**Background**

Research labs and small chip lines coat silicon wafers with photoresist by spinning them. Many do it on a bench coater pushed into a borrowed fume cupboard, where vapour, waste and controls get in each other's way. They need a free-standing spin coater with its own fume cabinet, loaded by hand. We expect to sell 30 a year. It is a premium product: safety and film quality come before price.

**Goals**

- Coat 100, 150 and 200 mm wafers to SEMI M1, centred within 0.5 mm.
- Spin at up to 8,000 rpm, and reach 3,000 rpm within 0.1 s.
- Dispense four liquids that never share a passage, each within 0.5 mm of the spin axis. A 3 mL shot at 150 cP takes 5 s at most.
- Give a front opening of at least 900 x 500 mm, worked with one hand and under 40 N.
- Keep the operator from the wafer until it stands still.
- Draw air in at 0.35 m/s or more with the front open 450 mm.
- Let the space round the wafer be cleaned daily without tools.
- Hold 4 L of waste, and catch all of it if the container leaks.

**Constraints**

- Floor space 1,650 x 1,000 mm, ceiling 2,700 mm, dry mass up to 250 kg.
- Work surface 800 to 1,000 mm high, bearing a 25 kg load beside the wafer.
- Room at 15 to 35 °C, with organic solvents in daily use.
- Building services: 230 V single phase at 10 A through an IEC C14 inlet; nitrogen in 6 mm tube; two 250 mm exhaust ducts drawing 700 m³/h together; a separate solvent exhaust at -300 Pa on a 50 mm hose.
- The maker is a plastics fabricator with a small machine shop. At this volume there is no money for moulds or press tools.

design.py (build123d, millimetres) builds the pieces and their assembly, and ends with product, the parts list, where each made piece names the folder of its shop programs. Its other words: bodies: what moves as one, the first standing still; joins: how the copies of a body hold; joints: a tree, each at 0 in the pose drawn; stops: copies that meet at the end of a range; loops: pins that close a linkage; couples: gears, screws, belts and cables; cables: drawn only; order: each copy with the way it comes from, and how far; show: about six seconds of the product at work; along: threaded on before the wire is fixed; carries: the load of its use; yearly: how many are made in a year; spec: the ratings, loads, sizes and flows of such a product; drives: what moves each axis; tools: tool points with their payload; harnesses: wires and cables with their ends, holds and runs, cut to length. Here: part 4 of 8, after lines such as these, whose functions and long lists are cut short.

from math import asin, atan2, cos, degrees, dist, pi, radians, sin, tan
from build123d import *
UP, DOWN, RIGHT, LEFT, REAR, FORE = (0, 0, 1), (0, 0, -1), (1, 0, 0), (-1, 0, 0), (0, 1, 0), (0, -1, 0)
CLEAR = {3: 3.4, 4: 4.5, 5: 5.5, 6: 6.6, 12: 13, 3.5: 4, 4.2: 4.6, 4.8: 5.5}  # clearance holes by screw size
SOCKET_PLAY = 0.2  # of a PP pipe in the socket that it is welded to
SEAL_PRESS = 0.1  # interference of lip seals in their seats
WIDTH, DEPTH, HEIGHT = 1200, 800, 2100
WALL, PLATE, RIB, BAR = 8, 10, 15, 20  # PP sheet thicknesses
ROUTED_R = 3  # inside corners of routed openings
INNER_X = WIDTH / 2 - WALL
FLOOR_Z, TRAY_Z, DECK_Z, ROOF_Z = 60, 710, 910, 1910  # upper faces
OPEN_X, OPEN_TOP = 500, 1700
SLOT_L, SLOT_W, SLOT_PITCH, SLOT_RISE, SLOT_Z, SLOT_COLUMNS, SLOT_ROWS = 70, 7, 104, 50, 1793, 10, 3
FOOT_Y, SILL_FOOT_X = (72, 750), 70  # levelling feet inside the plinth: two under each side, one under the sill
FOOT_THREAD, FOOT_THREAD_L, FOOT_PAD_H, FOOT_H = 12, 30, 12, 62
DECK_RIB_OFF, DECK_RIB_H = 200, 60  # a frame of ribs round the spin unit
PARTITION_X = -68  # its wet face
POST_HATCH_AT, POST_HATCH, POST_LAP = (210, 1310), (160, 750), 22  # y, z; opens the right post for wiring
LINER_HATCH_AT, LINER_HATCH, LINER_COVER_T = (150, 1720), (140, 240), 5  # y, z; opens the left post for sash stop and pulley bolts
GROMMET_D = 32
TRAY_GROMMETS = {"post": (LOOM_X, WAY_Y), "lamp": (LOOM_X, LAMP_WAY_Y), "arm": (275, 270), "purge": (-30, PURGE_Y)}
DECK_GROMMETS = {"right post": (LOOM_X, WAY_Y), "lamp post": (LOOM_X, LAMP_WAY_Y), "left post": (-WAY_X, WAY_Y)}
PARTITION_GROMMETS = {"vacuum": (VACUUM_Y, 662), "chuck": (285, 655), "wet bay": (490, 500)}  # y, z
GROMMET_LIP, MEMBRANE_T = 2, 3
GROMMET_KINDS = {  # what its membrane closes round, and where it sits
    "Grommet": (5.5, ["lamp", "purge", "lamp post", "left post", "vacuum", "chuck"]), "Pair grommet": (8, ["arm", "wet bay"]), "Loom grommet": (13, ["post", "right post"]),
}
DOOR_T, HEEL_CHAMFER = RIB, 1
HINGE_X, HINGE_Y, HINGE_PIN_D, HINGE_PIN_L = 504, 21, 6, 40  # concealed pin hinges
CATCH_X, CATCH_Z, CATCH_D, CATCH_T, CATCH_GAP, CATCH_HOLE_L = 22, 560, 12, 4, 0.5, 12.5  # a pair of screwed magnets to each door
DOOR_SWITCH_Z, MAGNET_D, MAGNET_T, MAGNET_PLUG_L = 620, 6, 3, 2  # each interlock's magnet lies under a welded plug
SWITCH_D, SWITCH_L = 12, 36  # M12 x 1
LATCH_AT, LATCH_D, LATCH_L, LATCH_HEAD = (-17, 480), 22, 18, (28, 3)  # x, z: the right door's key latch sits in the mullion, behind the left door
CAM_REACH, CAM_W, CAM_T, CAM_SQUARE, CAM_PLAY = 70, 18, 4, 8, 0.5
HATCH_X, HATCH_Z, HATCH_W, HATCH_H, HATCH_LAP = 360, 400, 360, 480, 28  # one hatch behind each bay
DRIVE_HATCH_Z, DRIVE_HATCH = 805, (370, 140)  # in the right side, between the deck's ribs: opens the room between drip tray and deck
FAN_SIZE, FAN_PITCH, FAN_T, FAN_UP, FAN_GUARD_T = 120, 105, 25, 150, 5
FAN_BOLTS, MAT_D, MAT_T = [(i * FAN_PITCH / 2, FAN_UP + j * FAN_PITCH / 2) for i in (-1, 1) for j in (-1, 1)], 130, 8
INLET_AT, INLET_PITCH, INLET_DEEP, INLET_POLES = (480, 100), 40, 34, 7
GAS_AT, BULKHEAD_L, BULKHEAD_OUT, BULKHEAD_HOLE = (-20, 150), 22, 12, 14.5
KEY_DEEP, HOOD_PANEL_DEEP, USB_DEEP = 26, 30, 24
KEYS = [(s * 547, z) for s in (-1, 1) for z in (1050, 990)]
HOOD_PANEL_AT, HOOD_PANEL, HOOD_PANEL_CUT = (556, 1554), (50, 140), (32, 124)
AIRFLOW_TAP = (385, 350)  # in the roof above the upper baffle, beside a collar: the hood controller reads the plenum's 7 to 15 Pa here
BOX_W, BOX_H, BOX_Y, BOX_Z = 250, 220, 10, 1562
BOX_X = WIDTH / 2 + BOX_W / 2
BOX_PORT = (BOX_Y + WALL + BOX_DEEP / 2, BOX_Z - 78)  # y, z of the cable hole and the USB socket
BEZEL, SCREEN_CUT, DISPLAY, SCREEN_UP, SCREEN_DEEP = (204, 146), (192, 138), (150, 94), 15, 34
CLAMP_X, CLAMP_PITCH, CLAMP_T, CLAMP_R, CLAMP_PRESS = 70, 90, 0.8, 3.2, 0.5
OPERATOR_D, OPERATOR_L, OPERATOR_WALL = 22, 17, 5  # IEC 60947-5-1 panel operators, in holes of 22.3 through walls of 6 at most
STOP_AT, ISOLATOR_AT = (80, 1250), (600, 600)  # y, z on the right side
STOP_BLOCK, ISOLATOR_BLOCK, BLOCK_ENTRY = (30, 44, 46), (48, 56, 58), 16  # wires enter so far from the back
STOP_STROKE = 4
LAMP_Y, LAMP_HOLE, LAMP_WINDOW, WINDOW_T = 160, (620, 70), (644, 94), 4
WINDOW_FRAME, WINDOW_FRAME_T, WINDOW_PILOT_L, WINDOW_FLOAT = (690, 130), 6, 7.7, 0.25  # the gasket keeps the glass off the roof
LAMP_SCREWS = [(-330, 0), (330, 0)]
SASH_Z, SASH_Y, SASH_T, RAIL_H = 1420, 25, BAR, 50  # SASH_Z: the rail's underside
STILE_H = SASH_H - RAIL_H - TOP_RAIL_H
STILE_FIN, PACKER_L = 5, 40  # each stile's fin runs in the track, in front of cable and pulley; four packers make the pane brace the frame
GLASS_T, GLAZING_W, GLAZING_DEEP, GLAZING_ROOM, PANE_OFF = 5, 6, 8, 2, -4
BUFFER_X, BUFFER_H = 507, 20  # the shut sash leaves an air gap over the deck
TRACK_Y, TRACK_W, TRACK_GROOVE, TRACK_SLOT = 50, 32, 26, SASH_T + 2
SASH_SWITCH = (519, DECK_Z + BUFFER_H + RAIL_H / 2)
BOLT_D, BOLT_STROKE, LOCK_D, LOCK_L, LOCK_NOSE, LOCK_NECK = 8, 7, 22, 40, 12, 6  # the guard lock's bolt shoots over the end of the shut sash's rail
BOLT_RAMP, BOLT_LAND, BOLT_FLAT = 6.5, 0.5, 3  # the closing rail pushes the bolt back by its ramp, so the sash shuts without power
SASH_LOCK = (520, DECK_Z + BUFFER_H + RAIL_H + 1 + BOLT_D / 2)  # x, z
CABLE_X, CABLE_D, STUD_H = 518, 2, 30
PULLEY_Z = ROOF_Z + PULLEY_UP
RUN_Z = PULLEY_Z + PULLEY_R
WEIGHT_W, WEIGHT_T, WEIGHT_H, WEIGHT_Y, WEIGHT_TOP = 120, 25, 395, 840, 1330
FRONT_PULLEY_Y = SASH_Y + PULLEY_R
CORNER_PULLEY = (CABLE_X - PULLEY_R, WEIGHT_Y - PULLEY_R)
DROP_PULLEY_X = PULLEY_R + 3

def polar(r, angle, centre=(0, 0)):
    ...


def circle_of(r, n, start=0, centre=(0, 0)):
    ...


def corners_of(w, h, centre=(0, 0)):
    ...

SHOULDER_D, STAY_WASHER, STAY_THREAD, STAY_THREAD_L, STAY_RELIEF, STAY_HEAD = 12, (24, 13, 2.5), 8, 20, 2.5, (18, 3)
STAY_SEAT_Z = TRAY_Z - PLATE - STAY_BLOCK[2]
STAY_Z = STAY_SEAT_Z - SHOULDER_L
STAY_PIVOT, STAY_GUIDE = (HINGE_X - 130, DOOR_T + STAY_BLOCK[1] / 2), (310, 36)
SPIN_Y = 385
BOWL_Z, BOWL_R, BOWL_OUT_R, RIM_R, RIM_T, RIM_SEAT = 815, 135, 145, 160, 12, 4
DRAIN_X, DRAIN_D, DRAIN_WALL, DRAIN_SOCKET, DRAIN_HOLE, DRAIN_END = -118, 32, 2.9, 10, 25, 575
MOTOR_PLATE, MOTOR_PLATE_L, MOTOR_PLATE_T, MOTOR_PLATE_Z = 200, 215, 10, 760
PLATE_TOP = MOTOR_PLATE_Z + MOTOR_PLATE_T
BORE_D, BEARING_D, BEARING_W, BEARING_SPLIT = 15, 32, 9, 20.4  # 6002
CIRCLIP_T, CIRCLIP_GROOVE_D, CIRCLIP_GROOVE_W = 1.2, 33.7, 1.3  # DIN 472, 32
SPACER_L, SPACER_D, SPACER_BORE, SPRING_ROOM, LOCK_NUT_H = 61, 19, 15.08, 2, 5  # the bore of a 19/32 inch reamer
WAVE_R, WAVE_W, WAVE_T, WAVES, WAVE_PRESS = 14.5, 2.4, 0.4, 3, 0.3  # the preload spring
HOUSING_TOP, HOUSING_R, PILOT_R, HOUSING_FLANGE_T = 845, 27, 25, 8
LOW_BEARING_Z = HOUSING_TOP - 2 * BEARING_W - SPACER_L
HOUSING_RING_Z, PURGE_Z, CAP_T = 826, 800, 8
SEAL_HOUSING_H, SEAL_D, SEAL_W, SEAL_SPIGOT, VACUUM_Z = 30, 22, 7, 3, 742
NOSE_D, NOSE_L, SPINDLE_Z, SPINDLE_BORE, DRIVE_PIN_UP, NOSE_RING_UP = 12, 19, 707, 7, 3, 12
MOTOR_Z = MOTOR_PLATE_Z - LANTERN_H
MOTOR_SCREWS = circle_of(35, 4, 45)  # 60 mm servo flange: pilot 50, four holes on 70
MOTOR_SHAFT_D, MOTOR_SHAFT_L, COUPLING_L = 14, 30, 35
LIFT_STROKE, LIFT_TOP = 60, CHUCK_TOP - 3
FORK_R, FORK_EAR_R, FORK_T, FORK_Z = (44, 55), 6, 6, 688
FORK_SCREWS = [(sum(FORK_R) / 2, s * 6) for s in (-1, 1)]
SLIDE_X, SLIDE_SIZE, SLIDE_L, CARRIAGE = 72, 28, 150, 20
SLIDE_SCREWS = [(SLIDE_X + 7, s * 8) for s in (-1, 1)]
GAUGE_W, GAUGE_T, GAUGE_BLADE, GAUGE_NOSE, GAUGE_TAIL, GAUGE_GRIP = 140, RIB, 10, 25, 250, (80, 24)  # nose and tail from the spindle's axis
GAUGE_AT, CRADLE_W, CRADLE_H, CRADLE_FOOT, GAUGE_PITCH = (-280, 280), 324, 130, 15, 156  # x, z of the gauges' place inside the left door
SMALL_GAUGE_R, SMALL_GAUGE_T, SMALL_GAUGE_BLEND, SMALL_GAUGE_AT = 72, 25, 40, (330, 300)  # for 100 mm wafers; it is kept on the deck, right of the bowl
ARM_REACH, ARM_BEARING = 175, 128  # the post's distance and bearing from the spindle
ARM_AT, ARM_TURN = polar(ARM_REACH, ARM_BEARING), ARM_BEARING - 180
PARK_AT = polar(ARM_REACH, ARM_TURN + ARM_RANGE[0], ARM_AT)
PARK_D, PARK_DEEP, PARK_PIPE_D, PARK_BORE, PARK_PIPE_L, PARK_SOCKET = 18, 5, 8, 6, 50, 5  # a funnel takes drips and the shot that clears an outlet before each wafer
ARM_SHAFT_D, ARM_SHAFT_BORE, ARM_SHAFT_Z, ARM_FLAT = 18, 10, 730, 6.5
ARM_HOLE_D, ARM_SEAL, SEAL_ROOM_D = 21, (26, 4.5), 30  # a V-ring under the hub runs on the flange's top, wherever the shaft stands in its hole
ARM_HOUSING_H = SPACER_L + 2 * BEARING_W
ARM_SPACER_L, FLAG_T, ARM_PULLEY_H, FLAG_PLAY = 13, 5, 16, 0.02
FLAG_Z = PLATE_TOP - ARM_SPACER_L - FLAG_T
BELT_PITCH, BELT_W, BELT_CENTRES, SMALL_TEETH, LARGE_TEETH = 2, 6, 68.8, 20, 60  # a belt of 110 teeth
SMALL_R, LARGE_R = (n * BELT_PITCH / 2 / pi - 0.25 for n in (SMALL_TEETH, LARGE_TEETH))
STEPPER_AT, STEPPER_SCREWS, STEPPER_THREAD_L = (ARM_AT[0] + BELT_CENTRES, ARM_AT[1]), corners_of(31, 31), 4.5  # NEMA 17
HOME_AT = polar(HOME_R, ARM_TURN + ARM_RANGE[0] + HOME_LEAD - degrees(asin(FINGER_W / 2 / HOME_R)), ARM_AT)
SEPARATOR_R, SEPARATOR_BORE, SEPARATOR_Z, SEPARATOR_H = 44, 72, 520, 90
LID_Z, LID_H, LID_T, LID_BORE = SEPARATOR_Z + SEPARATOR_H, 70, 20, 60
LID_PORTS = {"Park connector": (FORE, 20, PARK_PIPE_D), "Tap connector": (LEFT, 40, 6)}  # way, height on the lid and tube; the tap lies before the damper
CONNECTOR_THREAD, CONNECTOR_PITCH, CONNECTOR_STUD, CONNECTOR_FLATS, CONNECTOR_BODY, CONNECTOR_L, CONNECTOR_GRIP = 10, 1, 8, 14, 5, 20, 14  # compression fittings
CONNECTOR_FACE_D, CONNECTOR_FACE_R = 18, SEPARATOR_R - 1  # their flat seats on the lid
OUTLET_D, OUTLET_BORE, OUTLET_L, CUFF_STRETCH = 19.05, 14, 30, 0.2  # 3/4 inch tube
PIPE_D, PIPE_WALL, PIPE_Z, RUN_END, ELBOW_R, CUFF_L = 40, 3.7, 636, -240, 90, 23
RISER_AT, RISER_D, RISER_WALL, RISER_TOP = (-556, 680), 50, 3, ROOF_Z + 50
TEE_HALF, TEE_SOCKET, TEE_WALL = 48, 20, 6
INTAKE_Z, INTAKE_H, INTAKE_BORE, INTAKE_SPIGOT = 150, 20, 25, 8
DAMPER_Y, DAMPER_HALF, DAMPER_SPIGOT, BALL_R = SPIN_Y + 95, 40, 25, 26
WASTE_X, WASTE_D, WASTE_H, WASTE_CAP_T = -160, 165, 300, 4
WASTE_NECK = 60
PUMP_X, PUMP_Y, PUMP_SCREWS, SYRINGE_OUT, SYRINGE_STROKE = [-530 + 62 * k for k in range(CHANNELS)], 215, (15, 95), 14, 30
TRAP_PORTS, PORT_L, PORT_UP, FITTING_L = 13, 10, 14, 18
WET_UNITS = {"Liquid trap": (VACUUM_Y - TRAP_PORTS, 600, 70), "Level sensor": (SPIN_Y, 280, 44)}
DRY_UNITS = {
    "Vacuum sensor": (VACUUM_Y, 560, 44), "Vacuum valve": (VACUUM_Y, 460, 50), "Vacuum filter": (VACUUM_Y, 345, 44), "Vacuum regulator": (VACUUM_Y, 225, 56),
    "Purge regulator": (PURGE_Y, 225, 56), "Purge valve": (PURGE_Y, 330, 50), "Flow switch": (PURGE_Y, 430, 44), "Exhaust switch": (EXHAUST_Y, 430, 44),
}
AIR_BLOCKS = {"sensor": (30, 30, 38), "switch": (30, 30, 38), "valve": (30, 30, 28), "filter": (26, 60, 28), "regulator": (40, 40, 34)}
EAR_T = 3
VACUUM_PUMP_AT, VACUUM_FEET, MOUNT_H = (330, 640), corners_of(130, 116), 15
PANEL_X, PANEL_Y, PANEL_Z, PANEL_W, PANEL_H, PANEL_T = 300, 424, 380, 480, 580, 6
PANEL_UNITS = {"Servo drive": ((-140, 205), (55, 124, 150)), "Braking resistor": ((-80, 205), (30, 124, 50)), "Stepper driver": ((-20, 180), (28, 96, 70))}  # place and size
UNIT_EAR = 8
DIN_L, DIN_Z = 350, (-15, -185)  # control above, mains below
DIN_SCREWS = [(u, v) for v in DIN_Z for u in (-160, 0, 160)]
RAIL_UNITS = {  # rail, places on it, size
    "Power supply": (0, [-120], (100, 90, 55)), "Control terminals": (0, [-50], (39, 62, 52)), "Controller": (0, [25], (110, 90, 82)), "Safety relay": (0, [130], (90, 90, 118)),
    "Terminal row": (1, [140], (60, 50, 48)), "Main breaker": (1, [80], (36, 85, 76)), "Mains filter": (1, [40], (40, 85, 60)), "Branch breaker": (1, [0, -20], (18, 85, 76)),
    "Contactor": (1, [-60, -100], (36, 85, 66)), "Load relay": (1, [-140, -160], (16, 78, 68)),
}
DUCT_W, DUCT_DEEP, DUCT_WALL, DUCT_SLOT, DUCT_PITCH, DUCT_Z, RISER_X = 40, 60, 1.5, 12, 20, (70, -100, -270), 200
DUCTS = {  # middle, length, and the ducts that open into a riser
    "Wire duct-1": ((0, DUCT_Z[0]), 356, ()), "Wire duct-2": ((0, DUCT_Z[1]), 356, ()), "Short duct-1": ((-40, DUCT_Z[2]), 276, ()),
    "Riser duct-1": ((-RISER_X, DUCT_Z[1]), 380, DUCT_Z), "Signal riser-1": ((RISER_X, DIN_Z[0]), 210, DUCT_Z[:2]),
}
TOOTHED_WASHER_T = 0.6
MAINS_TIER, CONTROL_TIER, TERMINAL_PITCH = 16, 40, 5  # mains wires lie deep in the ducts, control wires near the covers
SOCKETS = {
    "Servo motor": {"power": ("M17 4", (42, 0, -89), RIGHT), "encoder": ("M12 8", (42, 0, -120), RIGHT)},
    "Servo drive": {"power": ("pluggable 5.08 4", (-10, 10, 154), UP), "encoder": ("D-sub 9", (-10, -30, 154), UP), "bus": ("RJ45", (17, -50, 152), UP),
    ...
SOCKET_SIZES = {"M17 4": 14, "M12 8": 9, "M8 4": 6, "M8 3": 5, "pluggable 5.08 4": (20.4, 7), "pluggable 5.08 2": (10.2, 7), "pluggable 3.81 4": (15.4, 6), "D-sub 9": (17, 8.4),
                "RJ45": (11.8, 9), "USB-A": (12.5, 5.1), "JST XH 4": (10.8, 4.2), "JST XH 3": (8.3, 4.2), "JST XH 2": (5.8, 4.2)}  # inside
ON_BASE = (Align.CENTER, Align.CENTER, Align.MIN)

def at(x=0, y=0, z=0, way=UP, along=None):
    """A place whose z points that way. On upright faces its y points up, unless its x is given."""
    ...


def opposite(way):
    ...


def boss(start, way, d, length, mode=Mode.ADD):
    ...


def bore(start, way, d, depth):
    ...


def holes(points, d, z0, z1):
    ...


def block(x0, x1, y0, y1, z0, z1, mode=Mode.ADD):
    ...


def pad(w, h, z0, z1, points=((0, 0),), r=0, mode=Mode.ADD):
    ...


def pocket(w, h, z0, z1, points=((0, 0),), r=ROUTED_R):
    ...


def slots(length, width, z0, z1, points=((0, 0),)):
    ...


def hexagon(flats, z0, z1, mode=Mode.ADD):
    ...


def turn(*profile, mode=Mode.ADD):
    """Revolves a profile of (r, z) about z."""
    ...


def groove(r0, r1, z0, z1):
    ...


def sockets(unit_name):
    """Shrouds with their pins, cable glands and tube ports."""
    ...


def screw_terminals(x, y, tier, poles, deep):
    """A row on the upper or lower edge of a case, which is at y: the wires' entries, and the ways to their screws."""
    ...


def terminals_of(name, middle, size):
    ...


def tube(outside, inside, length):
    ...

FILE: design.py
def set_screw(d, length):
    with BuildPart() as p:
        turn((0, -length), (0.38 * d, -length), (d / 2, 0.12 * d - length), (d / 2, 0), (0, 0))
        hexagon(d / 2, -d / 2, 0, Mode.SUBTRACT)
    return p.part


def nut(d, locking=True):
    flats, high, over_ring = {3: (5.5, 2.4, 4), 4: (7, 3.2, 5), 5: (8, 4.7, 6.2), 6: (10, 5.2, 7)}[d]
    with BuildPart() as p:
        hexagon(flats, 0, high)
        if locking:
            turn((0, high), (0.47 * flats, high), (0.4 * flats, over_ring), (0, over_ring))
        holes([(0, 0)], d, 0, over_ring)
    return p.part


WASHER = {3: (7, 3.2, 0.5), 4: (9, 4.3, 0.8), 5: (10, 5.3, 1), 6: (12, 6.4, 1.6)}  # ISO 7089
WASHER_T = {d: sizes[2] for d, sizes in WASHER.items()}


def washer(d):
    return tube(*WASHER[d])


def toothed_washer(d):
    # DIN 6797 A; its twisted teeth, which bite through oxide and anodising, are drawn flat
    with BuildPart() as p:
        add(tube(2 * d, d + 0.3, TOOTHED_WASHER_T))
        with PolarLocations(d, 8):
            Box(0.5 * d, 0.25 * d, TOOTHED_WASHER_T, align=ON_BASE, mode=Mode.SUBTRACT)
    return p.part


def wave_washer():
    """Its troughs press on the bearing at z = 0; its crests lie either side of the circlip's gap."""
    height, steps = SPRING_ROOM + WAVE_PRESS - WAVE_T, 6
    with BuildPart() as p:
        for k in range(steps + 1):
            rise = height * (1 - cos(2 * pi * k / steps)) / 2
            with BuildSketch(Plane.XZ.rotated((0, 0, 360 * k / steps / WAVES))):
                with Locations((WAVE_R, rise - WAVE_PRESS)):
                    Rectangle(WAVE_W, WAVE_T, align=(Align.CENTER, Align.MIN))
        wave = loft(mode=Mode.PRIVATE)
        with PolarLocations(0, WAVES):
            add(wave)
    return p.part


def insert(d, length):
    with BuildPart() as p:
        turn((d / 2, 0), (d / 2 + 0.5, 0), (d / 2 + 0.5, -length), (d / 2, -length))
    return p.part


def pin(d, length, edge):
    with BuildPart() as p:
        boss((0, 0, 0), UP, d, length)
        chamfer(p.edges().filter_by(GeomType.CIRCLE), edge)
    return p.part


def hinge_pin():
    """ISO 8745: three grooves over half its length throw up ridges, which bite into the leaf."""
    r = HINGE_PIN_D / 2
    with BuildPart() as p:
        add(pin(HINGE_PIN_D, HINGE_PIN_L, 0.6))
        for x, y in circle_of(r - 0.9, 3, 30):
            boss((x, y, 1), UP, 2, HINGE_PIN_L / 2 - 1)
        holes(circle_of(r, 3, 30), 0.5, 0, HINGE_PIN_L / 2)
    return p.part


def catch_magnet():
    """z = 0 is its face, in which the screw's head lies flush."""
    hole, head = CLEAR[3] / 2, 1.12 * 3
    with BuildPart() as p:
        turn((hole, -CATCH_T), (CATCH_D / 2, -CATCH_T), (CATCH_D / 2, 0), (head, 0), (hole, hole - head))
    return p.part


def o_ring(inside, cord):
    with BuildPart() as p:
        Torus((inside + cord) / 2, cord / 2)
    return p.part


def panel_nut(d, flats, high):
    with BuildPart() as p:
        hexagon(flats, 0, high)
        holes([(0, 0)], d, 0, high)
    return p.part


def lock_nut():
    with BuildPart() as p:
        turn((BORE_D / 2, 0), (12.5, 0), (12.5, LOCK_NUT_H - 1.2), (10, LOCK_NUT_H), (BORE_D / 2, LOCK_NUT_H))
        with PolarLocations(12.5, 4):
            Box(4, 4, LOCK_NUT_H, align=ON_BASE, mode=Mode.SUBTRACT)
    return p.part


def circlip():
    """DIN 472, for a 32 bore."""
    with BuildPart() as p:
        with BuildSketch():
            Circle(CIRCLIP_GROOVE_D / 2)
            with Locations((0.6, 0)):
                Circle(14.2, mode=Mode.SUBTRACT)
            with Locations(polar(13.8, 24), polar(13.8, -24)):
                Circle(2.7)
                Circle(1.25, mode=Mode.SUBTRACT)
            Rectangle(BEARING_D, 7, align=(Align.MIN, Align.CENTER), mode=Mode.SUBTRACT)
        extrude(amount=CIRCLIP_T)
    return p.part


def lip_seal(shaft, outside, width):
    a, b = shaft / 2, (outside + SEAL_PRESS) / 2
    with BuildPart() as p:
        turn((a + 0.6, 0), (b, 0), (b, width), (b - 1.2, width), (b - 1.2, 1.2), (a + 1.6, 1.2), (a + 1, width - 1), (a, width - 1), (a, width - 2))
    return p.part


def grommet(hole, line):
    """For a 10 wall; its membrane closes round the line. Where several cables pass, each has its own way through it: they are drawn as one"""
    r, top = hole / 2, PLATE + MEMBRANE_T + 1
    with BuildPart() as p:
        turn(
            (0.8 * r, -GROMMET_LIP), (r + GROMMET_LIP, -GROMMET_LIP), (r + GROMMET_LIP, 0), (r, 0), (r, PLATE), (r + GROMMET_LIP, PLATE), (r + GROMMET_LIP, PLATE + GROMMET_LIP),
            (r, top), (line / 2, top), (line / 2, top - MEMBRANE_T), (0.8 * r, top - MEMBRANE_T),
        )
    return p.part


def v_ring():
    """Its lip is drawn pressed into the face that it runs on, which is z = 0."""
    a, (b, high) = ARM_SHAFT_D / 2 - 0.2, (ARM_SEAL[0] / 2, ARM_SEAL[1])
    with BuildPart() as p:
        turn((a, 1.2), (b - 0.4, -0.2), (b, 0.4), (a + 1.6, 1.8), (b, 1.8), (b - 0.8, high), (a, high))
    return p.part


def thumb_screw(d, length):
    # DIN 464; its knurl is left off
    with BuildPart() as p:
        turn((0, -length), (0.38 * d, -length), (d / 2, 0.12 * d - length), (d / 2, 0), (d, 0), (d, 10), (2 * d, 10), (2 * d, 15), (0, 15))
    return p.part

def latch_housing():
    with BuildPart() as p:
        boss((0, 0, 0), DOWN, *LATCH_HEAD)
        boss((0, 0, 0), UP, LATCH_D, LATCH_L - 0.1)
        holes([(0, 0)], 12.1, 0, LATCH_L)
        holes([(0, 0)], 16.1, -LATCH_HEAD[1], 6)
    return p.part


def latch_barrel():
    with BuildPart() as p:
        turn((0, -LATCH_HEAD[1]), (8, -LATCH_HEAD[1]), (8, 6), (6, 6), (6, LATCH_L), (0, LATCH_L))
        pad(CAM_SQUARE, CAM_SQUARE, LATCH_L, LATCH_L + CAM_T - 0.5)
        holes([(0, 0)], 6, LATCH_L - 8, LATCH_L + CAM_T)
        pocket(CAM_SQUARE, CAM_SQUARE, -LATCH_HEAD[1], 4, r=0)  # for the key
    return p.part


def latch_cam():
    with BuildPart() as p:
        pad(CAM_REACH + CAM_W / 2, CAM_W, 0, CAM_T, [((CAM_W / 2 - CAM_REACH) / 2, 0)], r=6)
        pocket(CAM_SQUARE + 0.1, CAM_SQUARE + 0.1, 0, CAM_T, r=0)
    return p.part


def eye_bolt():
    with BuildPart() as p:
        turn((0, -13), (4, -13), (4, 0), (10, 0), (10, 3), (6, 6), (0, 6))
        with Locations(at(0, 0, 19, FORE)):
            Torus(14, 4)
    return p.part


def levelling_foot():
    r = FOOT_THREAD / 2
    with BuildPart() as p:
        turn((0, 0), (18, 0), (18, 4), (9, FOOT_PAD_H), (r, FOOT_PAD_H), (r, FOOT_H - 1), (r - 1, FOOT_H), (0, FOOT_H))
        hexagon(6, FOOT_H - 8, FOOT_H, Mode.SUBTRACT)
    return p.part


def cable_stud():
    with BuildPart() as p:
        turn((0, -RAIL_H - 9), (2, -RAIL_H - 9), (2, 0), (4, 0), (4, 4), (2.5, 6), (2.5, STUD_H), (0, STUD_H))
    return p.part


def sash_buffer():
    with BuildPart() as p:
        turn((0, -BUFFER_H), (5, -BUFFER_H), (6, 2 - BUFFER_H), (6, 0), (2, 0), (2, 10), (0, 10))
    return p.part


def pump_mount():
    with BuildPart() as p:
        boss((0, 0, -12), UP, 5, MOUNT_H + 24)
        boss((0, 0, 0), UP, 20, MOUNT_H)
    return p.part


def barrel_sensor(name, d, length):
    """Its face is z = 0."""
    with BuildPart() as p:
        boss((0, 0, 0), UP, d, length)
        sockets(name)
    return p.part


def sash_lock():
    """Its threaded nose screws into the track, whose back is z = 0; a nut locks it with the bolt's ramp upward."""
    with BuildPart() as p:
        boss((0, 0, LOCK_NECK), DOWN, SWITCH_D, LOCK_NECK + LOCK_NOSE)
        boss((0, 0, LOCK_NECK), UP, LOCK_D, LOCK_L - LOCK_NECK)
        sockets("Sash lock")
        with BuildSketch(Plane.XY.offset(-LOCK_NOSE)):
            Circle(BOLT_D / 2 + 0.05)
            split(bisect_by=Plane.YZ.offset(BOLT_FLAT + 0.05), keep=Keep.BOTTOM)
        extrude(amount=LOCK_NOSE + LOCK_L / 2, mode=Mode.SUBTRACT)
    return p.part


def sash_bolt():
    """A latch: ramped above and square below. Its flat keeps it from turning; z = 0 is its tip."""
    r = BOLT_D / 2
    with BuildPart() as p:
        boss((0, 0, 0), UP, BOLT_D, LOCK_NOSE + 1 + LOCK_L / 2)
        block(BOLT_FLAT, r, -r, r, 0, LOCK_L, Mode.SUBTRACT)
        with BuildSketch(Plane.YZ):
            Polygon((BOLT_LAND - r, 0), (r, 0), (r, BOLT_RAMP), align=None)
        extrude(amount=r, both=True, mode=Mode.SUBTRACT)
    return p.part


# ================================================================ bought drives
def servo_motor():
    with BuildPart() as p:
        pad(60, 60, -8, 0, r=4)
        pad(60, 60, -105, -8, r=4)
        pocket(22, 22, -105, -8, corners_of(60, 60), r=5)  # room for the screws
        boss((0, 0, -105), DOWN, 56, 28)  # encoder
        boss((0, 0, 0), UP, 2 * PILOT_R - 0.02, 3)
        sockets("Servo motor")
        holes(MOTOR_SCREWS, CLEAR[5], -8, 0)
        holes([(0, 0)], MOTOR_SHAFT_D + 0.1, -20, 3)
    return p.part


def motor_shaft(d, inside, outside, flat=0):
    with BuildPart() as p:
        boss((0, 0, -inside), UP, d, inside + outside)
        if flat:
            block(-d, d, d / 2 - 0.5, d, outside - flat, outside, Mode.SUBTRACT)
    return p.part


def coupling():
    with BuildPart() as p:
        turn((MOTOR_SHAFT_D / 2, 0), (16, 0), (16, COUPLING_L), (NOSE_D / 2, COUPLING_L), (NOSE_D / 2, 22), (11, 22), (11, 13), (MOTOR_SHAFT_D / 2, 13))
        for z in (13, 16.5, 20):  # bellows
            groove(13, 16, z, z + 2)
        for z in (0, COUPLING_L - 11):  # slit clamping hubs
            block(0, 16, -0.5, 0.5, z, z + 11, Mode.SUBTRACT)
            bore((11, -5, z + 5.5), FORE, 7.6, 12)
            boss((11, -9, z + 5.5), REAR, 7, 4)  # its M4 screw
            boss((11, -5, z + 5.5), REAR, 4, 10)
            with BuildSketch(Plane(at(11, -7, z + 5.5, FORE))):
                RegularPolygon(1.5, 6, major_radius=False)
            extrude(amount=2, mode=Mode.SUBTRACT)
    return p.part


def stepper_motor():
    with BuildPart() as p:
        pad(42.3, 42.3, -40, 0)
        chamfer(p.edges().filter_by(Axis.Z), 4)
        boss((0, 0, 0), UP, 22, 2)
        sockets("Stepper motor")
        holes(STEPPER_SCREWS, 3, -STEPPER_THREAD_L, 0)
        holes([(0, 0)], 5.1, -15, 2)
    return p.part


def belt_pulley(teeth, r, hole, hub_r, hub_h, screw):
    """The belt runs from z = 1.5 to 7.5, the hub stands above it."""
    with BuildPart() as p:
        turn((hole / 2, 0), (r + 2, 0), (r + 2, 1), (r, 1), (r, 8), (r + 2, 8), (r + 2, 9), (hub_r, 9), (hub_r, 9 + hub_h), (hole / 2, 9 + hub_h))
        holes(circle_of(r - 0.2, teeth, 180 / teeth), 1.1, 1, 8)
        bore((0, 0, 9 + hub_h / 2), REAR, screw, hub_r)
    return p.part


def toothed_belt():
    # Its teeth are left off
    with BuildPart() as p:
        for out, mode in ((0.9, Mode.ADD), (0, Mode.SUBTRACT)):
            step = LARGE_R - SMALL_R
            angle = degrees(atan2((BELT_CENTRES**2 - step**2) ** 0.5, step))
            large, small, far = LARGE_R + out, SMALL_R + out, (BELT_CENTRES, 0)
            with BuildSketch():
                with BuildLine():
                    ThreePointArc(polar(large, angle), polar(large, 180), polar(large, -angle))
                    Line(polar(large, -angle), polar(small, -angle, far))
                    ThreePointArc(polar(small, -angle, far), polar(small, 0, far), polar(small, angle, far))
                    Line(polar(small, angle, far), polar(large, angle))
                make_face()
            extrude(amount=BELT_W, mode=mode)
    return p.part


def lift_slide():
    """Hangs by its end from the motor plate, whose underside is z = 0; the origin is on the spindle's axis."""
    low = FORK_Z - MOTOR_PLATE_Z
    with BuildPart() as p:
        pad(SLIDE_SIZE, SLIDE_SIZE, -SLIDE_L, 0, [(SLIDE_X, 0)], r=2)
        block(0, SLIDE_X, -CARRIAGE / 2 - 0.05, CARRIAGE / 2 + 0.05, low - CARRIAGE, low + LIFT_STROKE, Mode.SUBTRACT)  # the carriage's slot
        holes(SLIDE_SCREWS, 4, -8, 0)
        sockets("Lift slide")
    return p.part


def lift_carriage():
    with BuildPart() as p:
        block(FORK_R[0] + 1, SLIDE_X - 0.05, -CARRIAGE / 2, CARRIAGE / 2, -CARRIAGE, 0)
        holes(FORK_SCREWS, 3, -8, 0)
    return p.part


def syringe_pump():
    """Drive case, three-way valve and 5 mL barrel; y = 0 is the case's front."""
    with BuildPart() as p:
        block(-22.5, 22.5, 0, 110, 0, 127)
        block(-5.1, 5.1, 0, 20, 8, 20 + SYRINGE_STROKE, Mode.SUBTRACT)  # the carriage's slot
        block(-14, 14, -2 * SYRINGE_OUT, 0, 94, 120)  # valve
        sockets("Syringe pump")
        boss((0, -SYRINGE_OUT, 52), UP, 18, 42)
        holes([(0, -SYRINGE_OUT)], 14.6, 52, 62 + SYRINGE_STROKE)
        for name, deep in (("delivery", 40), ("suction", SYRINGE_OUT + 6)):  # 1/4-28 ports
            _, mouth, way = SOCKETS["Syringe pump"][name]
            bore(mouth, opposite(way), 2 if name == "delivery" else 1.9, deep)
        holes([(0, v) for v in PUMP_SCREWS], 4, 0, 8)
    return p.part


def syringe_plunger():
    with BuildPart() as p:
        block(-5, 5, -SYRINGE_OUT - 6, 19.9, 8, 20)
        boss((0, -SYRINGE_OUT, 20), UP, 6, 36)
        boss((0, -SYRINGE_OUT, 56), UP, 14.55, 6)
    return p.part


def vacuum_pump():
    with BuildPart() as p:
        pad(154, 136, 0, EAR_T, r=8)
        holes(VACUUM_FEET, CLEAR[5], 0, EAR_T)
        block(-50, 50, -25, 25, EAR_T, 20)
        boss((-90, 0, 54), RIGHT, 88, 115)  # motor
        block(25, 95, -38, 38, 12, 108)  # crankcase
        pad(82, 82, 108, 132, [(60, 0)], r=10)  # diaphragm head
        boss((78, 41, 120), REAR, 12, 12)  # inlet
        boss((78, -41, 120), FORE, 12, 12)  # outlet
        block(-60, 0, -22, 22, 90, 120)  # terminal box
        sockets("Vacuum pump")
    return p.part


# ================================================================ bought fluid parts
def push_fitting(way):
    with BuildPart() as p:
        turn((0, -4), (2.5, -4), (2.5, 0), (5, 0), (5, FITTING_L), (0, FITTING_L))
        hexagon(10, 0, 6)
        holes([(0, 0)], way, -4, 6)
        holes([(0, 0)], 6, 6, FITTING_L)
    return p.part


def tube_connector(d):
    """A stud below z = 0, a hexagon above it, and the nut that closes a ferrule on a tube so thick."""
    with BuildPart() as p:
        boss((0, 0, 0), DOWN, CONNECTOR_THREAD, CONNECTOR_STUD)
        hexagon(CONNECTOR_FLATS, 0, CONNECTOR_BODY)
        boss((0, 0, 0), UP, CONNECTOR_FLATS - 2, CONNECTOR_L)
        hexagon(CONNECTOR_FLATS, CONNECTOR_BODY + 3, CONNECTOR_L - 1)
        holes([(0, 0)], d - 2, -CONNECTOR_STUD, CONNECTOR_L)
        holes([(0, 0)], d, CONNECTOR_L - CONNECTOR_GRIP, CONNECTOR_L)
    return p.part


def gas_bulkhead():
    with BuildPart() as p:
        boss((0, 0, -BULKHEAD_L), UP, 14, BULKHEAD_L + BULKHEAD_OUT)
        hexagon(17, 0, 5)
        holes([(0, 0)], 6, -BULKHEAD_L, BULKHEAD_OUT)
    return p.part


def air_unit(pitch, w, h, deep):
    """A block with a 6 mm push-in port above and below, on a plate with two ears."""
    pad(pitch + 12, 20, 0, EAR_T, r=3)
    holes([(-pitch / 2, 0), (pitch / 2, 0)], CLEAR[3.5], 0, EAR_T)
    pad(w, h, 0, deep, r=2)
    boss((0, -h / 2 - PORT_L, PORT_UP), REAR, 11, h + 2 * PORT_L)
    bore((0, -h / 2 - PORT_L, PORT_UP), REAR, 4, h + 2 * PORT_L)


def solenoid_valve():
    with BuildPart() as p:
        air_unit(DRY_UNITS["Vacuum valve"][2], *AIR_BLOCKS["valve"])
        boss((0, 0, 28), UP, 26, 36)  # coil
        block(-9, 9, 8, 28, 38, 58)  # plug
        sockets("Solenoid valve")
    return p.part


def regulator():
    with BuildPart() as p:
        air_unit(DRY_UNITS["Vacuum regulator"][2], *AIR_BLOCKS["regulator"])
        turn((0, 34), (17, 34), (13, 56), (15, 56), (14, 78), (0, 78))  # bonnet and locking knob
    return p.part


def air_switch():
    with BuildPart() as p:
        air_unit(DRY_UNITS["Vacuum sensor"][2], *AIR_BLOCKS["sensor"])
        pocket(22, 12, 37.5, 38, [(0, 4)], r=1)  # display
        sockets("Air switch")
    return p.part


def exhaust_switch():
    """A diaphragm parts its ports; the lower one is open to the bay."""
    with BuildPart() as p:
        add(air_switch())
        boss((0, -1, PORT_UP), REAR, 6, 2)
    return p.part


def vacuum_filter():
    with BuildPart() as p:
        air_unit(DRY_UNITS["Vacuum filter"][2], *AIR_BLOCKS["filter"])
    return p.part


def liquid_trap():
    pitch = WET_UNITS["Liquid trap"][2]
    with BuildPart() as p:
        pad(pitch + 12, 24, 0, EAR_T, r=3)
        holes([(-pitch / 2, 0), (pitch / 2, 0)], CLEAR[3.5], 0, EAR_T)
        pad(52, 30, 0, 56, r=3)  # head
        boss((0, -15, 30), FORE, 46, 95)  # jar
        bore((0, -15, 30), FORE, 40, 91)
        for x in (-TRAP_PORTS, TRAP_PORTS):
            boss((x, 15, 30), REAR, 11, PORT_L)
            bore((x, -15, 30), REAR, 4, 40)
    return p.part


def level_sensor():
    pitch = WET_UNITS["Level sensor"][2]
    with BuildPart() as p:
        pad(pitch + 10, 20, 0, EAR_T, r=3)
        holes([(-pitch / 2, 0), (pitch / 2, 0)], CLEAR[3.5], 0, EAR_T)
        pad(32, 20, 0, 8, r=2)
        sockets("Level sensor")
    return p.part


def bottle(d, high, neck, wall):
    r, n, shoulder = d / 2, neck / 2, high - 20 - 0.3 * d
    with BuildPart() as p:
        turn(
            (0, 0), (r - 3, 0), (r, 3), (r, shoulder), (n, high - 20), (n, high), (n - wall - 2, high), (n - wall - 2, high - 20),
            (r - wall, shoulder - 1), (r - wall, wall + 2), (0, wall),
        )
    return p.part


def bottle_cap(neck, spout, spout_bore, spout_l, dip=0):
    """z = 0 seats on the bottle's mouth."""
    n = neck / 2
    with BuildPart() as p:
        turn(
            (spout_bore / 2, 0), (n, 0), (n, -16), (n + 4, -16), (n + 4, WASTE_CAP_T), (spout / 2, WASTE_CAP_T),
            (spout / 2, WASTE_CAP_T + spout_l), (spout_bore / 2, WASTE_CAP_T + spout_l),
        )
        holes([(n - 8, 0)], 1.5, 0, WASTE_CAP_T)  # vent
        if dip:
            turn((spout_bore / 2, 0), (spout_bore, 0), (spout_bore, -dip), (spout_bore / 2, -dip))
    return p.part


def waste_spout():
    """Lies on the bottle's mouth and stays still, with its hose, while the cap is turned."""
    with BuildPart() as p:
        boss((0, 0, 0), UP, WASTE_NECK - 4, WASTE_CAP_T)
        boss((0, 0, 0), UP, OUTLET_D, WASTE_CAP_T + OUTLET_L)
        bore((0, 0, 0), UP, OUTLET_BORE, WASTE_CAP_T + OUTLET_L)
    return p.part


def waste_cap():
    n, t = WASTE_NECK / 2, WASTE_CAP_T
    with BuildPart() as p:
        turn((n, 0), (n, -16), (n + 4, -16), (n + 4, t + 3), (n - 5, t + 3), (n - 5, t), (n - 1.8, t), (n - 1.8, 0))
    return p.part


HOSE_LOW, HOSE_HIGH = FLOOR_Z + WASTE_H + WASTE_CAP_T + 5, SEPARATOR_Z - 5
ELBOW_Y = DAMPER_Y + DAMPER_HALF + DAMPER_SPIGOT - CUFF_L


def waste_hose():
    # Its convolutions are left off
    over, high = DRAIN_X - WASTE_X, HOSE_HIGH - HOSE_LOW
    with BuildPart() as p:
        with BuildLine(Plane.XZ) as way:
            Line((0, 0), (0, OUTLET_L))
            TangentArc((0, OUTLET_L), (over / 2, high / 2), tangent=(0, 1))
            TangentArc((over, high - OUTLET_L), (over / 2, high / 2), tangent=(0, -1))
            Line((over, high - OUTLET_L), (over, high))
        with BuildSketch():
            Circle(OUTLET_D / 2 + 1.5)
            Circle((OUTLET_D - CUFF_STRETCH) / 2, mode=Mode.SUBTRACT)
        sweep(path=way.wire())
    return p.part


def exhaust_hose():
    """From the damper's rear spigot, round to the exhaust run."""
    # Its convolutions are left off
    deep = RISER_AT[1] - ELBOW_Y
    with BuildPart() as p:
        with BuildLine() as way:
            FilletPolyline((0, 0), (0, deep), (RUN_END - CUFF_L - DRAIN_X, deep), radius=ELBOW_R)
        with BuildSketch(Plane.XZ):
            Circle(PIPE_D / 2 + 1.5)
            Circle((PIPE_D - CUFF_STRETCH) / 2, mode=Mode.SUBTRACT)
        sweep(path=way.wire())
    return p.part


def exhaust_tee():
    """The run is along z, the branch along x."""
    ends = ((UP, RISER_D, RISER_WALL), (DOWN, RISER_D, RISER_WALL), (RIGHT, PIPE_D, PIPE_WALL))
    with BuildPart() as p:
        for way, d, _ in ends:
            boss((0, 0, 0), way, d + 2 * TEE_WALL, TEE_HALF)
        for way, d, wall in ends:
            bore((0, 0, 0), way, d - 2 * wall, TEE_HALF)
            bore(tuple(TEE_HALF * v for v in way), opposite(way), d + SOCKET_PLAY, TEE_SOCKET)
    return p.part


def hose_clip(tail):
    r = tail / 2 + 1.5
    with BuildPart() as p:
        add(tube(2 * r + 1.4, 2 * r, 9))
        block(-7, 7, -r - 7, -r - 0.2, 0, 9)  # worm housing
        with BuildSketch(Plane(at(-7, -r - 3.8, 4.5, LEFT))):
            RegularPolygon(3, 6, major_radius=False)
        extrude(amount=5)
    return p.part


def damper_body():
    """The flow runs along z, and the stem stands along x. With its two union nuts undone, the body lifts out from between the spigots."""
    r, way, tip = PIPE_D / 2, 15, DAMPER_HALF + DAMPER_SPIGOT
    half = [(29, 20), (33, 20), (33, DAMPER_HALF), (r, DAMPER_HALF), (r, tip), (way, tip)]
    with BuildPart() as p:
        turn(*half, *[(x, -z) for x, z in reversed(half)])
        boss((26, 0, 0), RIGHT, 22, 14)
        Sphere(BALL_R + 0.05, rotation=(0, 0, 90), mode=Mode.SUBTRACT)
        bore((0, 0, 0), RIGHT, 12.1, 40)
    return p.part


def damper_ball():
    with BuildPart() as p:
        Sphere(BALL_R, rotation=(0, 0, 90))
        boss((20, 0, 0), RIGHT, 12, 22)
        block(40.5, 52, -8, 8, -35, 45)  # handle
        holes([(0, 0)], 30, -BALL_R, BALL_R)
    return p.part


# ================================================================ bought controls
def snap_in_panel(name, face, cut, deep):
    """A flat touch face on the wall (z = 0), its case behind it, held by two barbs."""
    w, h = cut[0] - 0.3, cut[1] - 0.3
    with BuildPart() as p:
        pad(*face, 0, 1.5, r=1)
        pad(w, h, -deep, 0, r=ROUTED_R)
        with BuildSketch(Plane.YZ):
            Polygon((-h / 2, -WALL - 5), (h / 2, -WALL - 5), (h / 2 + 0.7, -WALL), (-h / 2 - 0.7, -WALL), align=None)
        extrude(amount=5, both=True)
        sockets(name)
    return p.part


def touch_screen():
    with BuildPart() as p:
        pad(*BEZEL, 0, 5, r=3)
        chamfer(p.edges().group_by(Axis.Z)[-1], 1)
        pocket(*DISPLAY, 2, 5, r=0)
        pad(SCREEN_CUT[0] - 1, SCREEN_CUT[1] - 1, -SCREEN_DEEP, 0, r=ROUTED_R)
        holes(corners_of(2 * CLAMP_X, CLAMP_PITCH), 4, -SCREEN_DEEP, 10 - SCREEN_DEEP)
        sockets("Touch screen")
    return p.part


def operator(head, high, deep, socket=0):
    """A 22 mm panel part: its head on the wall (z = 0), its threaded barrel through it."""
    with BuildPart() as p:
        turn((0, -deep), (OPERATOR_D / 2, -deep), (OPERATOR_D / 2, 0), (head / 2, 0), (head / 2, high - 1), (head / 2 - 1, high), (0, high))
        if socket:
            holes([(0, 0)], socket + 0.1, -8, high)
            holes([(0, 0)], socket + 3, -deep, -8)
    return p.part


def usb_socket():
    with BuildPart() as p:
        add(operator(27, 3, USB_DEEP))
        pocket(*SOCKET_SIZES["USB-A"], -9, 3, r=0)
        sockets("USB socket")
    return p.part


def stop_mushroom():
    with BuildPart() as p:
        turn((0, -10), (8, -10), (8, -8), (7, -8), (7, 10 + STOP_STROKE), (20, 10 + STOP_STROKE), (20, 22), (14, 27), (0, 28))
    return p.part


def isolator_knob():
    with BuildPart() as p:
        turn((0, -10), (5, -10), (5, -8), (4, -8), (4, 8.2), (20, 8.2), (20, 13), (0, 13))
        pad(12, 46, 13, 30, r=4)
    return p.part


def contact_block(size, *rows):
    """Screws onto an operator's barrel from behind the wall. A row of terminals is its edge and its poles."""
    w, h, deep = size
    with BuildPart() as p:
        pad(w, h, 0, deep, r=3)
        holes([(0, 0)], OPERATOR_D, 0, 14)
        pocket(w, 28, deep - 6, deep, [(0, -h / 2), (0, h / 2)], r=0)  # terminal steps
        for edge, poles in rows:
            screw_terminals(0, edge * h / 2, deep - BLOCK_ENTRY, poles, deep)
    return p.part


def mains_inlet():
    """Its terminals are shrouded, as they stay live with the isolator off."""
    with BuildPart() as p:
        pad(50, 23, 0, EAR_T, r=6)
        pad(27.4, 19.4, -INLET_DEEP, 0, r=ROUTED_R)
        pocket(24, 16, -14, EAR_T, r=2)
        pad(2, 4, -14, -1, [(-INLET_POLES, -2), (0, 2), (INLET_POLES, -2)])
        for x in (-INLET_POLES, 0, INLET_POLES):  # the wires' entries, and the ways to their screws
            bore((x, 0, -INLET_DEEP), UP, 3.2, 3)
            bore((x, 4, 6 - INLET_DEEP), REAR, 3.2, 6)
        holes([(-INLET_PITCH / 2, 0), (INLET_PITCH / 2, 0)], CLEAR[3], 0, EAR_T)
    return p.part


def lamp():
    with BuildPart() as p:
        pad(680, 40, 0, EAR_T, r=5)
        pad(610, 70, 0, 42)
        fillet(p.edges().filter_by(Axis.X).group_by(Axis.Z)[-1], 15)
        holes(LAMP_SCREWS, CLEAR[3.5], 0, EAR_T)
        sockets("Lamp")
    return p.part


def fan_frame():
    with BuildPart() as p:
        pad(FAN_SIZE, FAN_SIZE, 0, FAN_T, r=6)
        holes([(0, 0)], FAN_SIZE - 4, 0, FAN_T)
        pad(FAN_SIZE - 2, 5, 0, 3)
        pad(5, FAN_SIZE - 2, 0, 3)
        boss((0, 0, 0), UP, 42, 3)
        boss((0, 0, 0), UP, 10, 18)
        holes(corners_of(FAN_PITCH, FAN_PITCH), 4.5, 0, FAN_T)
        sockets("Fan frame")
    return p.part


def fan_rotor():
    with BuildPart() as p:
        boss((0, 0, 4), UP, 42, 20)
        with Locations((0, 0, 14)), PolarLocations(36, 7):
            Box(38, 26, 1.2, rotation=(35, 0, 0))
        holes([(0, 0)], 10.1, 4, 18)
    return p.part


def fan_guard():
    with BuildPart() as p:
        pad(FAN_SIZE, FAN_SIZE, 0, FAN_GUARD_T, r=6)
        for r in range(20, 58, 8):
            groove(r, r + 6, 0, FAN_GUARD_T)
        pad(FAN_SIZE - 2, 3, 0, FAN_GUARD_T)
        pad(3, FAN_SIZE - 2, 0, FAN_GUARD_T)
        holes(corners_of(FAN_PITCH, FAN_PITCH), 4.5, 0, FAN_GUARD_T)
    return p.part


def filter_grille():
    with BuildPart() as p:
        pad(FAN_SIZE, FAN_SIZE, 0, EAR_T, r=6)
        boss((0, 0, 0), UP, MAT_D + 4, MAT_T + 2)
        holes([(0, 0)], MAT_D, 0, MAT_T)
        slots(88, SLOT_W, MAT_T, MAT_T + 2, [(0, 10 * k) for k in range(-4, 5)])
        holes(corners_of(FAN_PITCH, FAN_PITCH), 4.5, 0, EAR_T)
    return p.part


def din_rail():
    with BuildPart() as p:  # EN 60715, 35 x 7.5
        pad(DIN_L, 27, 0, 7.5)
        pad(DIN_L, 35, 6.5, 7.5)
        pocket(DIN_L, 25, 1, 7.5, r=0)
        holes([(u, 0) for u, _ in DIN_SCREWS[:3]], CLEAR[4], 0, 1)
    return p.part


def wire_duct(copy):
    """Along x. A riser's fingers are broken out where the other ducts open into it."""
    (u, v), length, mouths = DUCTS[copy]
    half, slots_out = DUCT_W / 2, (length - DUCT_SLOT) // 2 // DUCT_PITCH
    with BuildPart() as p:
        pad(length, DUCT_W, 0, DUCT_DEEP)
        pocket(length, DUCT_W - 2 * DUCT_WALL, 2, DUCT_DEEP, r=0)
        pocket(length, 1, DUCT_DEEP - 5, DUCT_DEEP - 3, [(0, -half), (0, half)], r=0)  # the cover catches here
        pocket(DUCT_SLOT, DUCT_W, 6, DUCT_DEEP, [(k * DUCT_PITCH, 0) for k in range(-slots_out, slots_out + 1)], r=0)
        for mouth in mouths:
            pocket(DUCT_W + 8, 4 * DUCT_WALL, 6, DUCT_DEEP, [(mouth - v, half if u > 0 else -half)], r=0)
        holes([(s * (length / 2 - DUCT_PITCH), 0) for s in (-1, 1)], CLEAR[4], 0, 2)
    return p.part


def duct_cover(copy):
    length = DUCTS[copy][1]
    with BuildPart() as p:
        pad(length, DUCT_W + 2, DUCT_DEEP - 4.8, DUCT_DEEP + DUCT_WALL)
        pocket(length, DUCT_W, DUCT_DEEP - 3, DUCT_DEEP, r=0)
        pocket(length, DUCT_W - 1, 0, DUCT_DEEP, r=0)
    return p.part


def rail_unit(name):
    """A case that snaps onto the rail, with its terminals on a step above and below. z = 0 is the plate."""
    _, places, (w, h, deep) = RAIL_UNITS[name]
    with BuildPart() as p:
        pad(w, h, 4.5, deep)
        pocket(w, 35.1, 6.5, 7.5, r=0)
        pocket(w, 33.8, 4.5, 6.5, r=0)
        pocket(w, 32, max(deep - 20, CONTROL_TIER + 6), deep, [(0, -h / 2), (0, h / 2)], r=0)
        terminals_of(name, places[0], (w, h, deep))
        sockets(name)
        if "breaker" in name:
            pad(w - 4, 6, deep, deep + 8, [(0, 6)], r=1)  # toggle
    return p.part


def plate_unit(name, fins=0):
    """A case on a foot with a screw above and below."""
    place, (w, h, deep) = PANEL_UNITS[name]
    with BuildPart() as p:
        pad(w, h + 2 * UNIT_EAR + 12, 0, EAR_T, r=3)
        holes([(0, s * (h / 2 + UNIT_EAR)) for s in (-1, 1)], CLEAR[4], 0, EAR_T)
        pad(w, h, 0, deep)
        for k in range(fins):
            block(max(w / 4, 10), w / 2, -h / 2, h / 2, 8 + 8 * k, 13 + 8 * k, Mode.SUBTRACT)
        terminals_of(name, place[0], (w, h, deep))
        sockets(name)
    return p.part


# ================================================================ places
def each(piece, places):
    return [place * piece for place in places]


def on_spin(z, points=((0, 0),), way=UP):
    """Places on the spin unit."""
    return [at(x, SPIN_Y + y, z, way) for x, y in points]


def on_panel(points, out=0):
    """Places on the mounting plate's face."""
    return [at(PANEL_X + u, PANEL_Y - PANEL_T - out, PANEL_Z + v, FORE) for u, v in points]


def on_rail(name):
    rail, places, _ = RAIL_UNITS[name]
    return on_panel([(u, DIN_Z[rail]) for u in places])


def on_plate(name):
    return on_panel([PANEL_UNITS[name][0]])[0]


def duct_place(copy):
    middle, _, riser = DUCTS[copy]
    return on_panel([middle])[0] * Rot(0, 0, 90 * bool(riser))


def on_partition(name):
    if name in WET_UNITS:
        return at(PARTITION_X, *WET_UNITS[name][:2], LEFT)
    return at(PARTITION_X + PLATE, *DRY_UNITS[name][:2], RIGHT)


def spin(z):
    return at(0, SPIN_Y, z)


def arm(z):
    return at(ARM_AT[0], SPIN_Y + ARM_AT[1], z) * Rot(0, 0, ARM_TURN)


def nozzle(z):
    return arm(z) * at(ARM_REACH)


def stepper(z):
    return at(STEPPER_AT[0], SPIN_Y + STEPPER_AT[1], z)


def stay(side):
    (x0, y0), (x1, y1) = STAY_PIVOT, STAY_GUIDE
    return at(side * x0, y0, STAY_Z, UP, (side * (x1 - x0), y1 - y0, 0))


def grommets(kind):
    line, names = GROMMET_KINDS[kind]
    return each(grommet(GROMMET_D, line), [GROMMET_PLACES[name] for name in names])


SIDES = (-1, 1)
FOOT_PLACES = [*[at(s * INNER_X, y, 0, UP, (0, s, 0)) for s in SIDES for y in FOOT_Y], at(SILL_FOOT_X, WALL)]
# The seats of the stays' screws: on the left and right door, then on the cabinet.
STAY_PLACES = [at(s * x, y, z, way) for (x, y), z, way in ((STAY_PIVOT, STAY_Z - STAY_WASHER[2], UP), (STAY_GUIDE, STAY_SEAT_Z, DOWN)) for s in SIDES]
CATCH_PLACES = [at(s * CATCH_X, y, CATCH_Z, way) for y, way in ((DOOR_T, FORE), (DOOR_T - CATCH_GAP, REAR)) for s in SIDES]  # in the mullion, then in the doors
MAGNET_PLACES = [at(CATCH_X, DOOR_T, DOOR_SWITCH_Z, FORE), at(SASH_SWITCH[0], SASH_Y + SASH_T / 2, SASH_Z + RAIL_H / 2, FORE), at(-CATCH_X, DOOR_T, DOOR_SWITCH_Z, FORE)]
CRADLE = at(GAUGE_AT[0], DOOR_T, GAUGE_AT[1], REAR)
GAUGE_PLACES = [CRADLE * at(s * GAUGE_PITCH / 2, -GAUGE_NOSE, BAR, DOWN) for s in SIDES]  # grip uppermost
SMALL_GAUGE_PLACE = at(*SMALL_GAUGE_AT, DECK_Z)
# Each pulley's centre, and its axis pointing away from its bracket: front, corner and drop, left and right.
PULLEYS = [
    *[((s * CABLE_X, FRONT_PULLEY_Y, PULLEY_Z), (-s, 0, 0)) for s in SIDES],
    *[((s * CORNER_PULLEY[0], CORNER_PULLEY[1], RUN_Z), UP) for s in SIDES],
    *[((s * DROP_PULLEY_X, WEIGHT_Y, PULLEY_Z), FORE) for s in SIDES],
]
PULLEY_PLACES = [at(*centre, way) for centre, way in PULLEYS]
PACKERS = corners_of(2 * (OPEN_X + GLAZING_DEEP) - GLAZING_ROOM, STILE_H - 2 * PACKER_L, (0, SASH_Z + RAIL_H + STILE_H / 2))  # x, z
HINGES = [(s, end) for s in SIDES for end in SIDES]  # left lower, left upper, right lower, right upper
SCREEN = at(BOX_X, BOX_Y, BOX_Z + SCREEN_UP, FORE)
WET_COVER, COVER = (at(s * HATCH_X, DEPTH + WALL, HATCH_Z, FORE) for s in SIDES)
DAMPER = at(DRAIN_X, DAMPER_Y, PIPE_Z, REAR, LEFT)
BEARING_PLACES = [spin(HOUSING_TOP - BEARING_W), spin(LOW_BEARING_Z), arm(PLATE_TOP + ARM_HOUSING_H - BEARING_W), arm(PLATE_TOP)]
RIB_Z = DECK_Z - PLATE - DECK_RIB_H / 2
POST_COVER, LINER_COVER = at(WIDTH / 2, *POST_HATCH_AT, RIGHT), at(-OPEN_X, *LINER_HATCH_AT, RIGHT)
FAN_PLACE = COVER * at(0, FAN_UP, WALL)

LAMP_PLACE, TAP_PLACE = at(0, LAMP_Y, ROOF_Z + WINDOW_FRAME_T), at(*AIRFLOW_TAP, ROOF_Z)
SERVO_PLACE, STEPPER_PLACE = spin(MOTOR_Z) * Rot(0, 0, -90), stepper(PLATE_TOP) * at(way=DOWN)
HOME_PLACE = on_spin(FLAG_Z + FLAG_T + 1, [HOME_AT])[0]
FITTING_PLACES = [at(0, SPIN_Y - PILOT_R + 2, VACUUM_Z, FORE), at(0, SPIN_Y - HOUSING_R + 1, PURGE_Z, FORE)]
SWITCH_PLACES = [at(CATCH_X, DOOR_T + 1, DOOR_SWITCH_Z, REAR), at(SASH_SWITCH[0], SASH_Y + SASH_T / 2 + 2, SASH_SWITCH[1], REAR), at(-CATCH_X, DOOR_T + 1, DOOR_SWITCH_Z, REAR)]
LOCK_PLACE, LATCH_PLACE = at(SASH_LOCK[0], TRACK_Y, SASH_LOCK[1], REAR), at(LATCH_AT[0], DOOR_T + LATCH_HEAD[1], LATCH_AT[1], REAR)
DRIVE_COVER, WASTE_MOUTH = at(WIDTH / 2 + WALL, SPIN_Y, DRIVE_HATCH_Z, LEFT), at(WASTE_X, SPIN_Y, FLOOR_Z + WASTE_H)
PARK_PLACE = on_spin(DECK_Z + RIM_SEAT + PARK_SOCKET, [PARK_AT], DOWN)[0]
PARK_OUTLET = PARK_PLACE * at(z=PARK_PIPE_L, along=REAR)
LID_PORT_PLACES = {name: at(DRAIN_X, SPIN_Y, LID_Z + z, way) * at(z=CONNECTOR_FACE_R) for name, (way, z, _) in LID_PORTS.items()}
INTAKE_PORT = at(RISER_AT[0] + RISER_D / 2 - 1, RISER_AT[1], INTAKE_Z + INTAKE_H / 2, RIGHT)
GROMMET_PLACES = {
    **{name: at(x, y, TRAY_Z - PLATE) for name, (x, y) in TRAY_GROMMETS.items()}, **{name: at(x, y, DECK_Z - PLATE) for name, (x, y) in DECK_GROMMETS.items()},
    **{name: at(PARTITION_X + PLATE, y, z, LEFT) for name, (y, z) in PARTITION_GROMMETS.items()},
}
KEY_PLACES, HOOD_PLACE = [at(x, 0, z, FORE) for x, z in KEYS], at(HOOD_PANEL_AT[0], 0, HOOD_PANEL_AT[1], FORE)
USB_PLACE, INLET_PLACE, GAS_PLACE = at(BOX_X + BOX_W / 2, *BOX_PORT, RIGHT), at(INLET_AT[0], DEPTH, INLET_AT[1], REAR), at(GAS_AT[0], DEPTH, GAS_AT[1], REAR)
STOP_PLACE, ISOLATOR_PLACE = (at(WIDTH / 2 - OPERATOR_WALL, *place, LEFT) for place in (STOP_AT, ISOLATOR_AT))
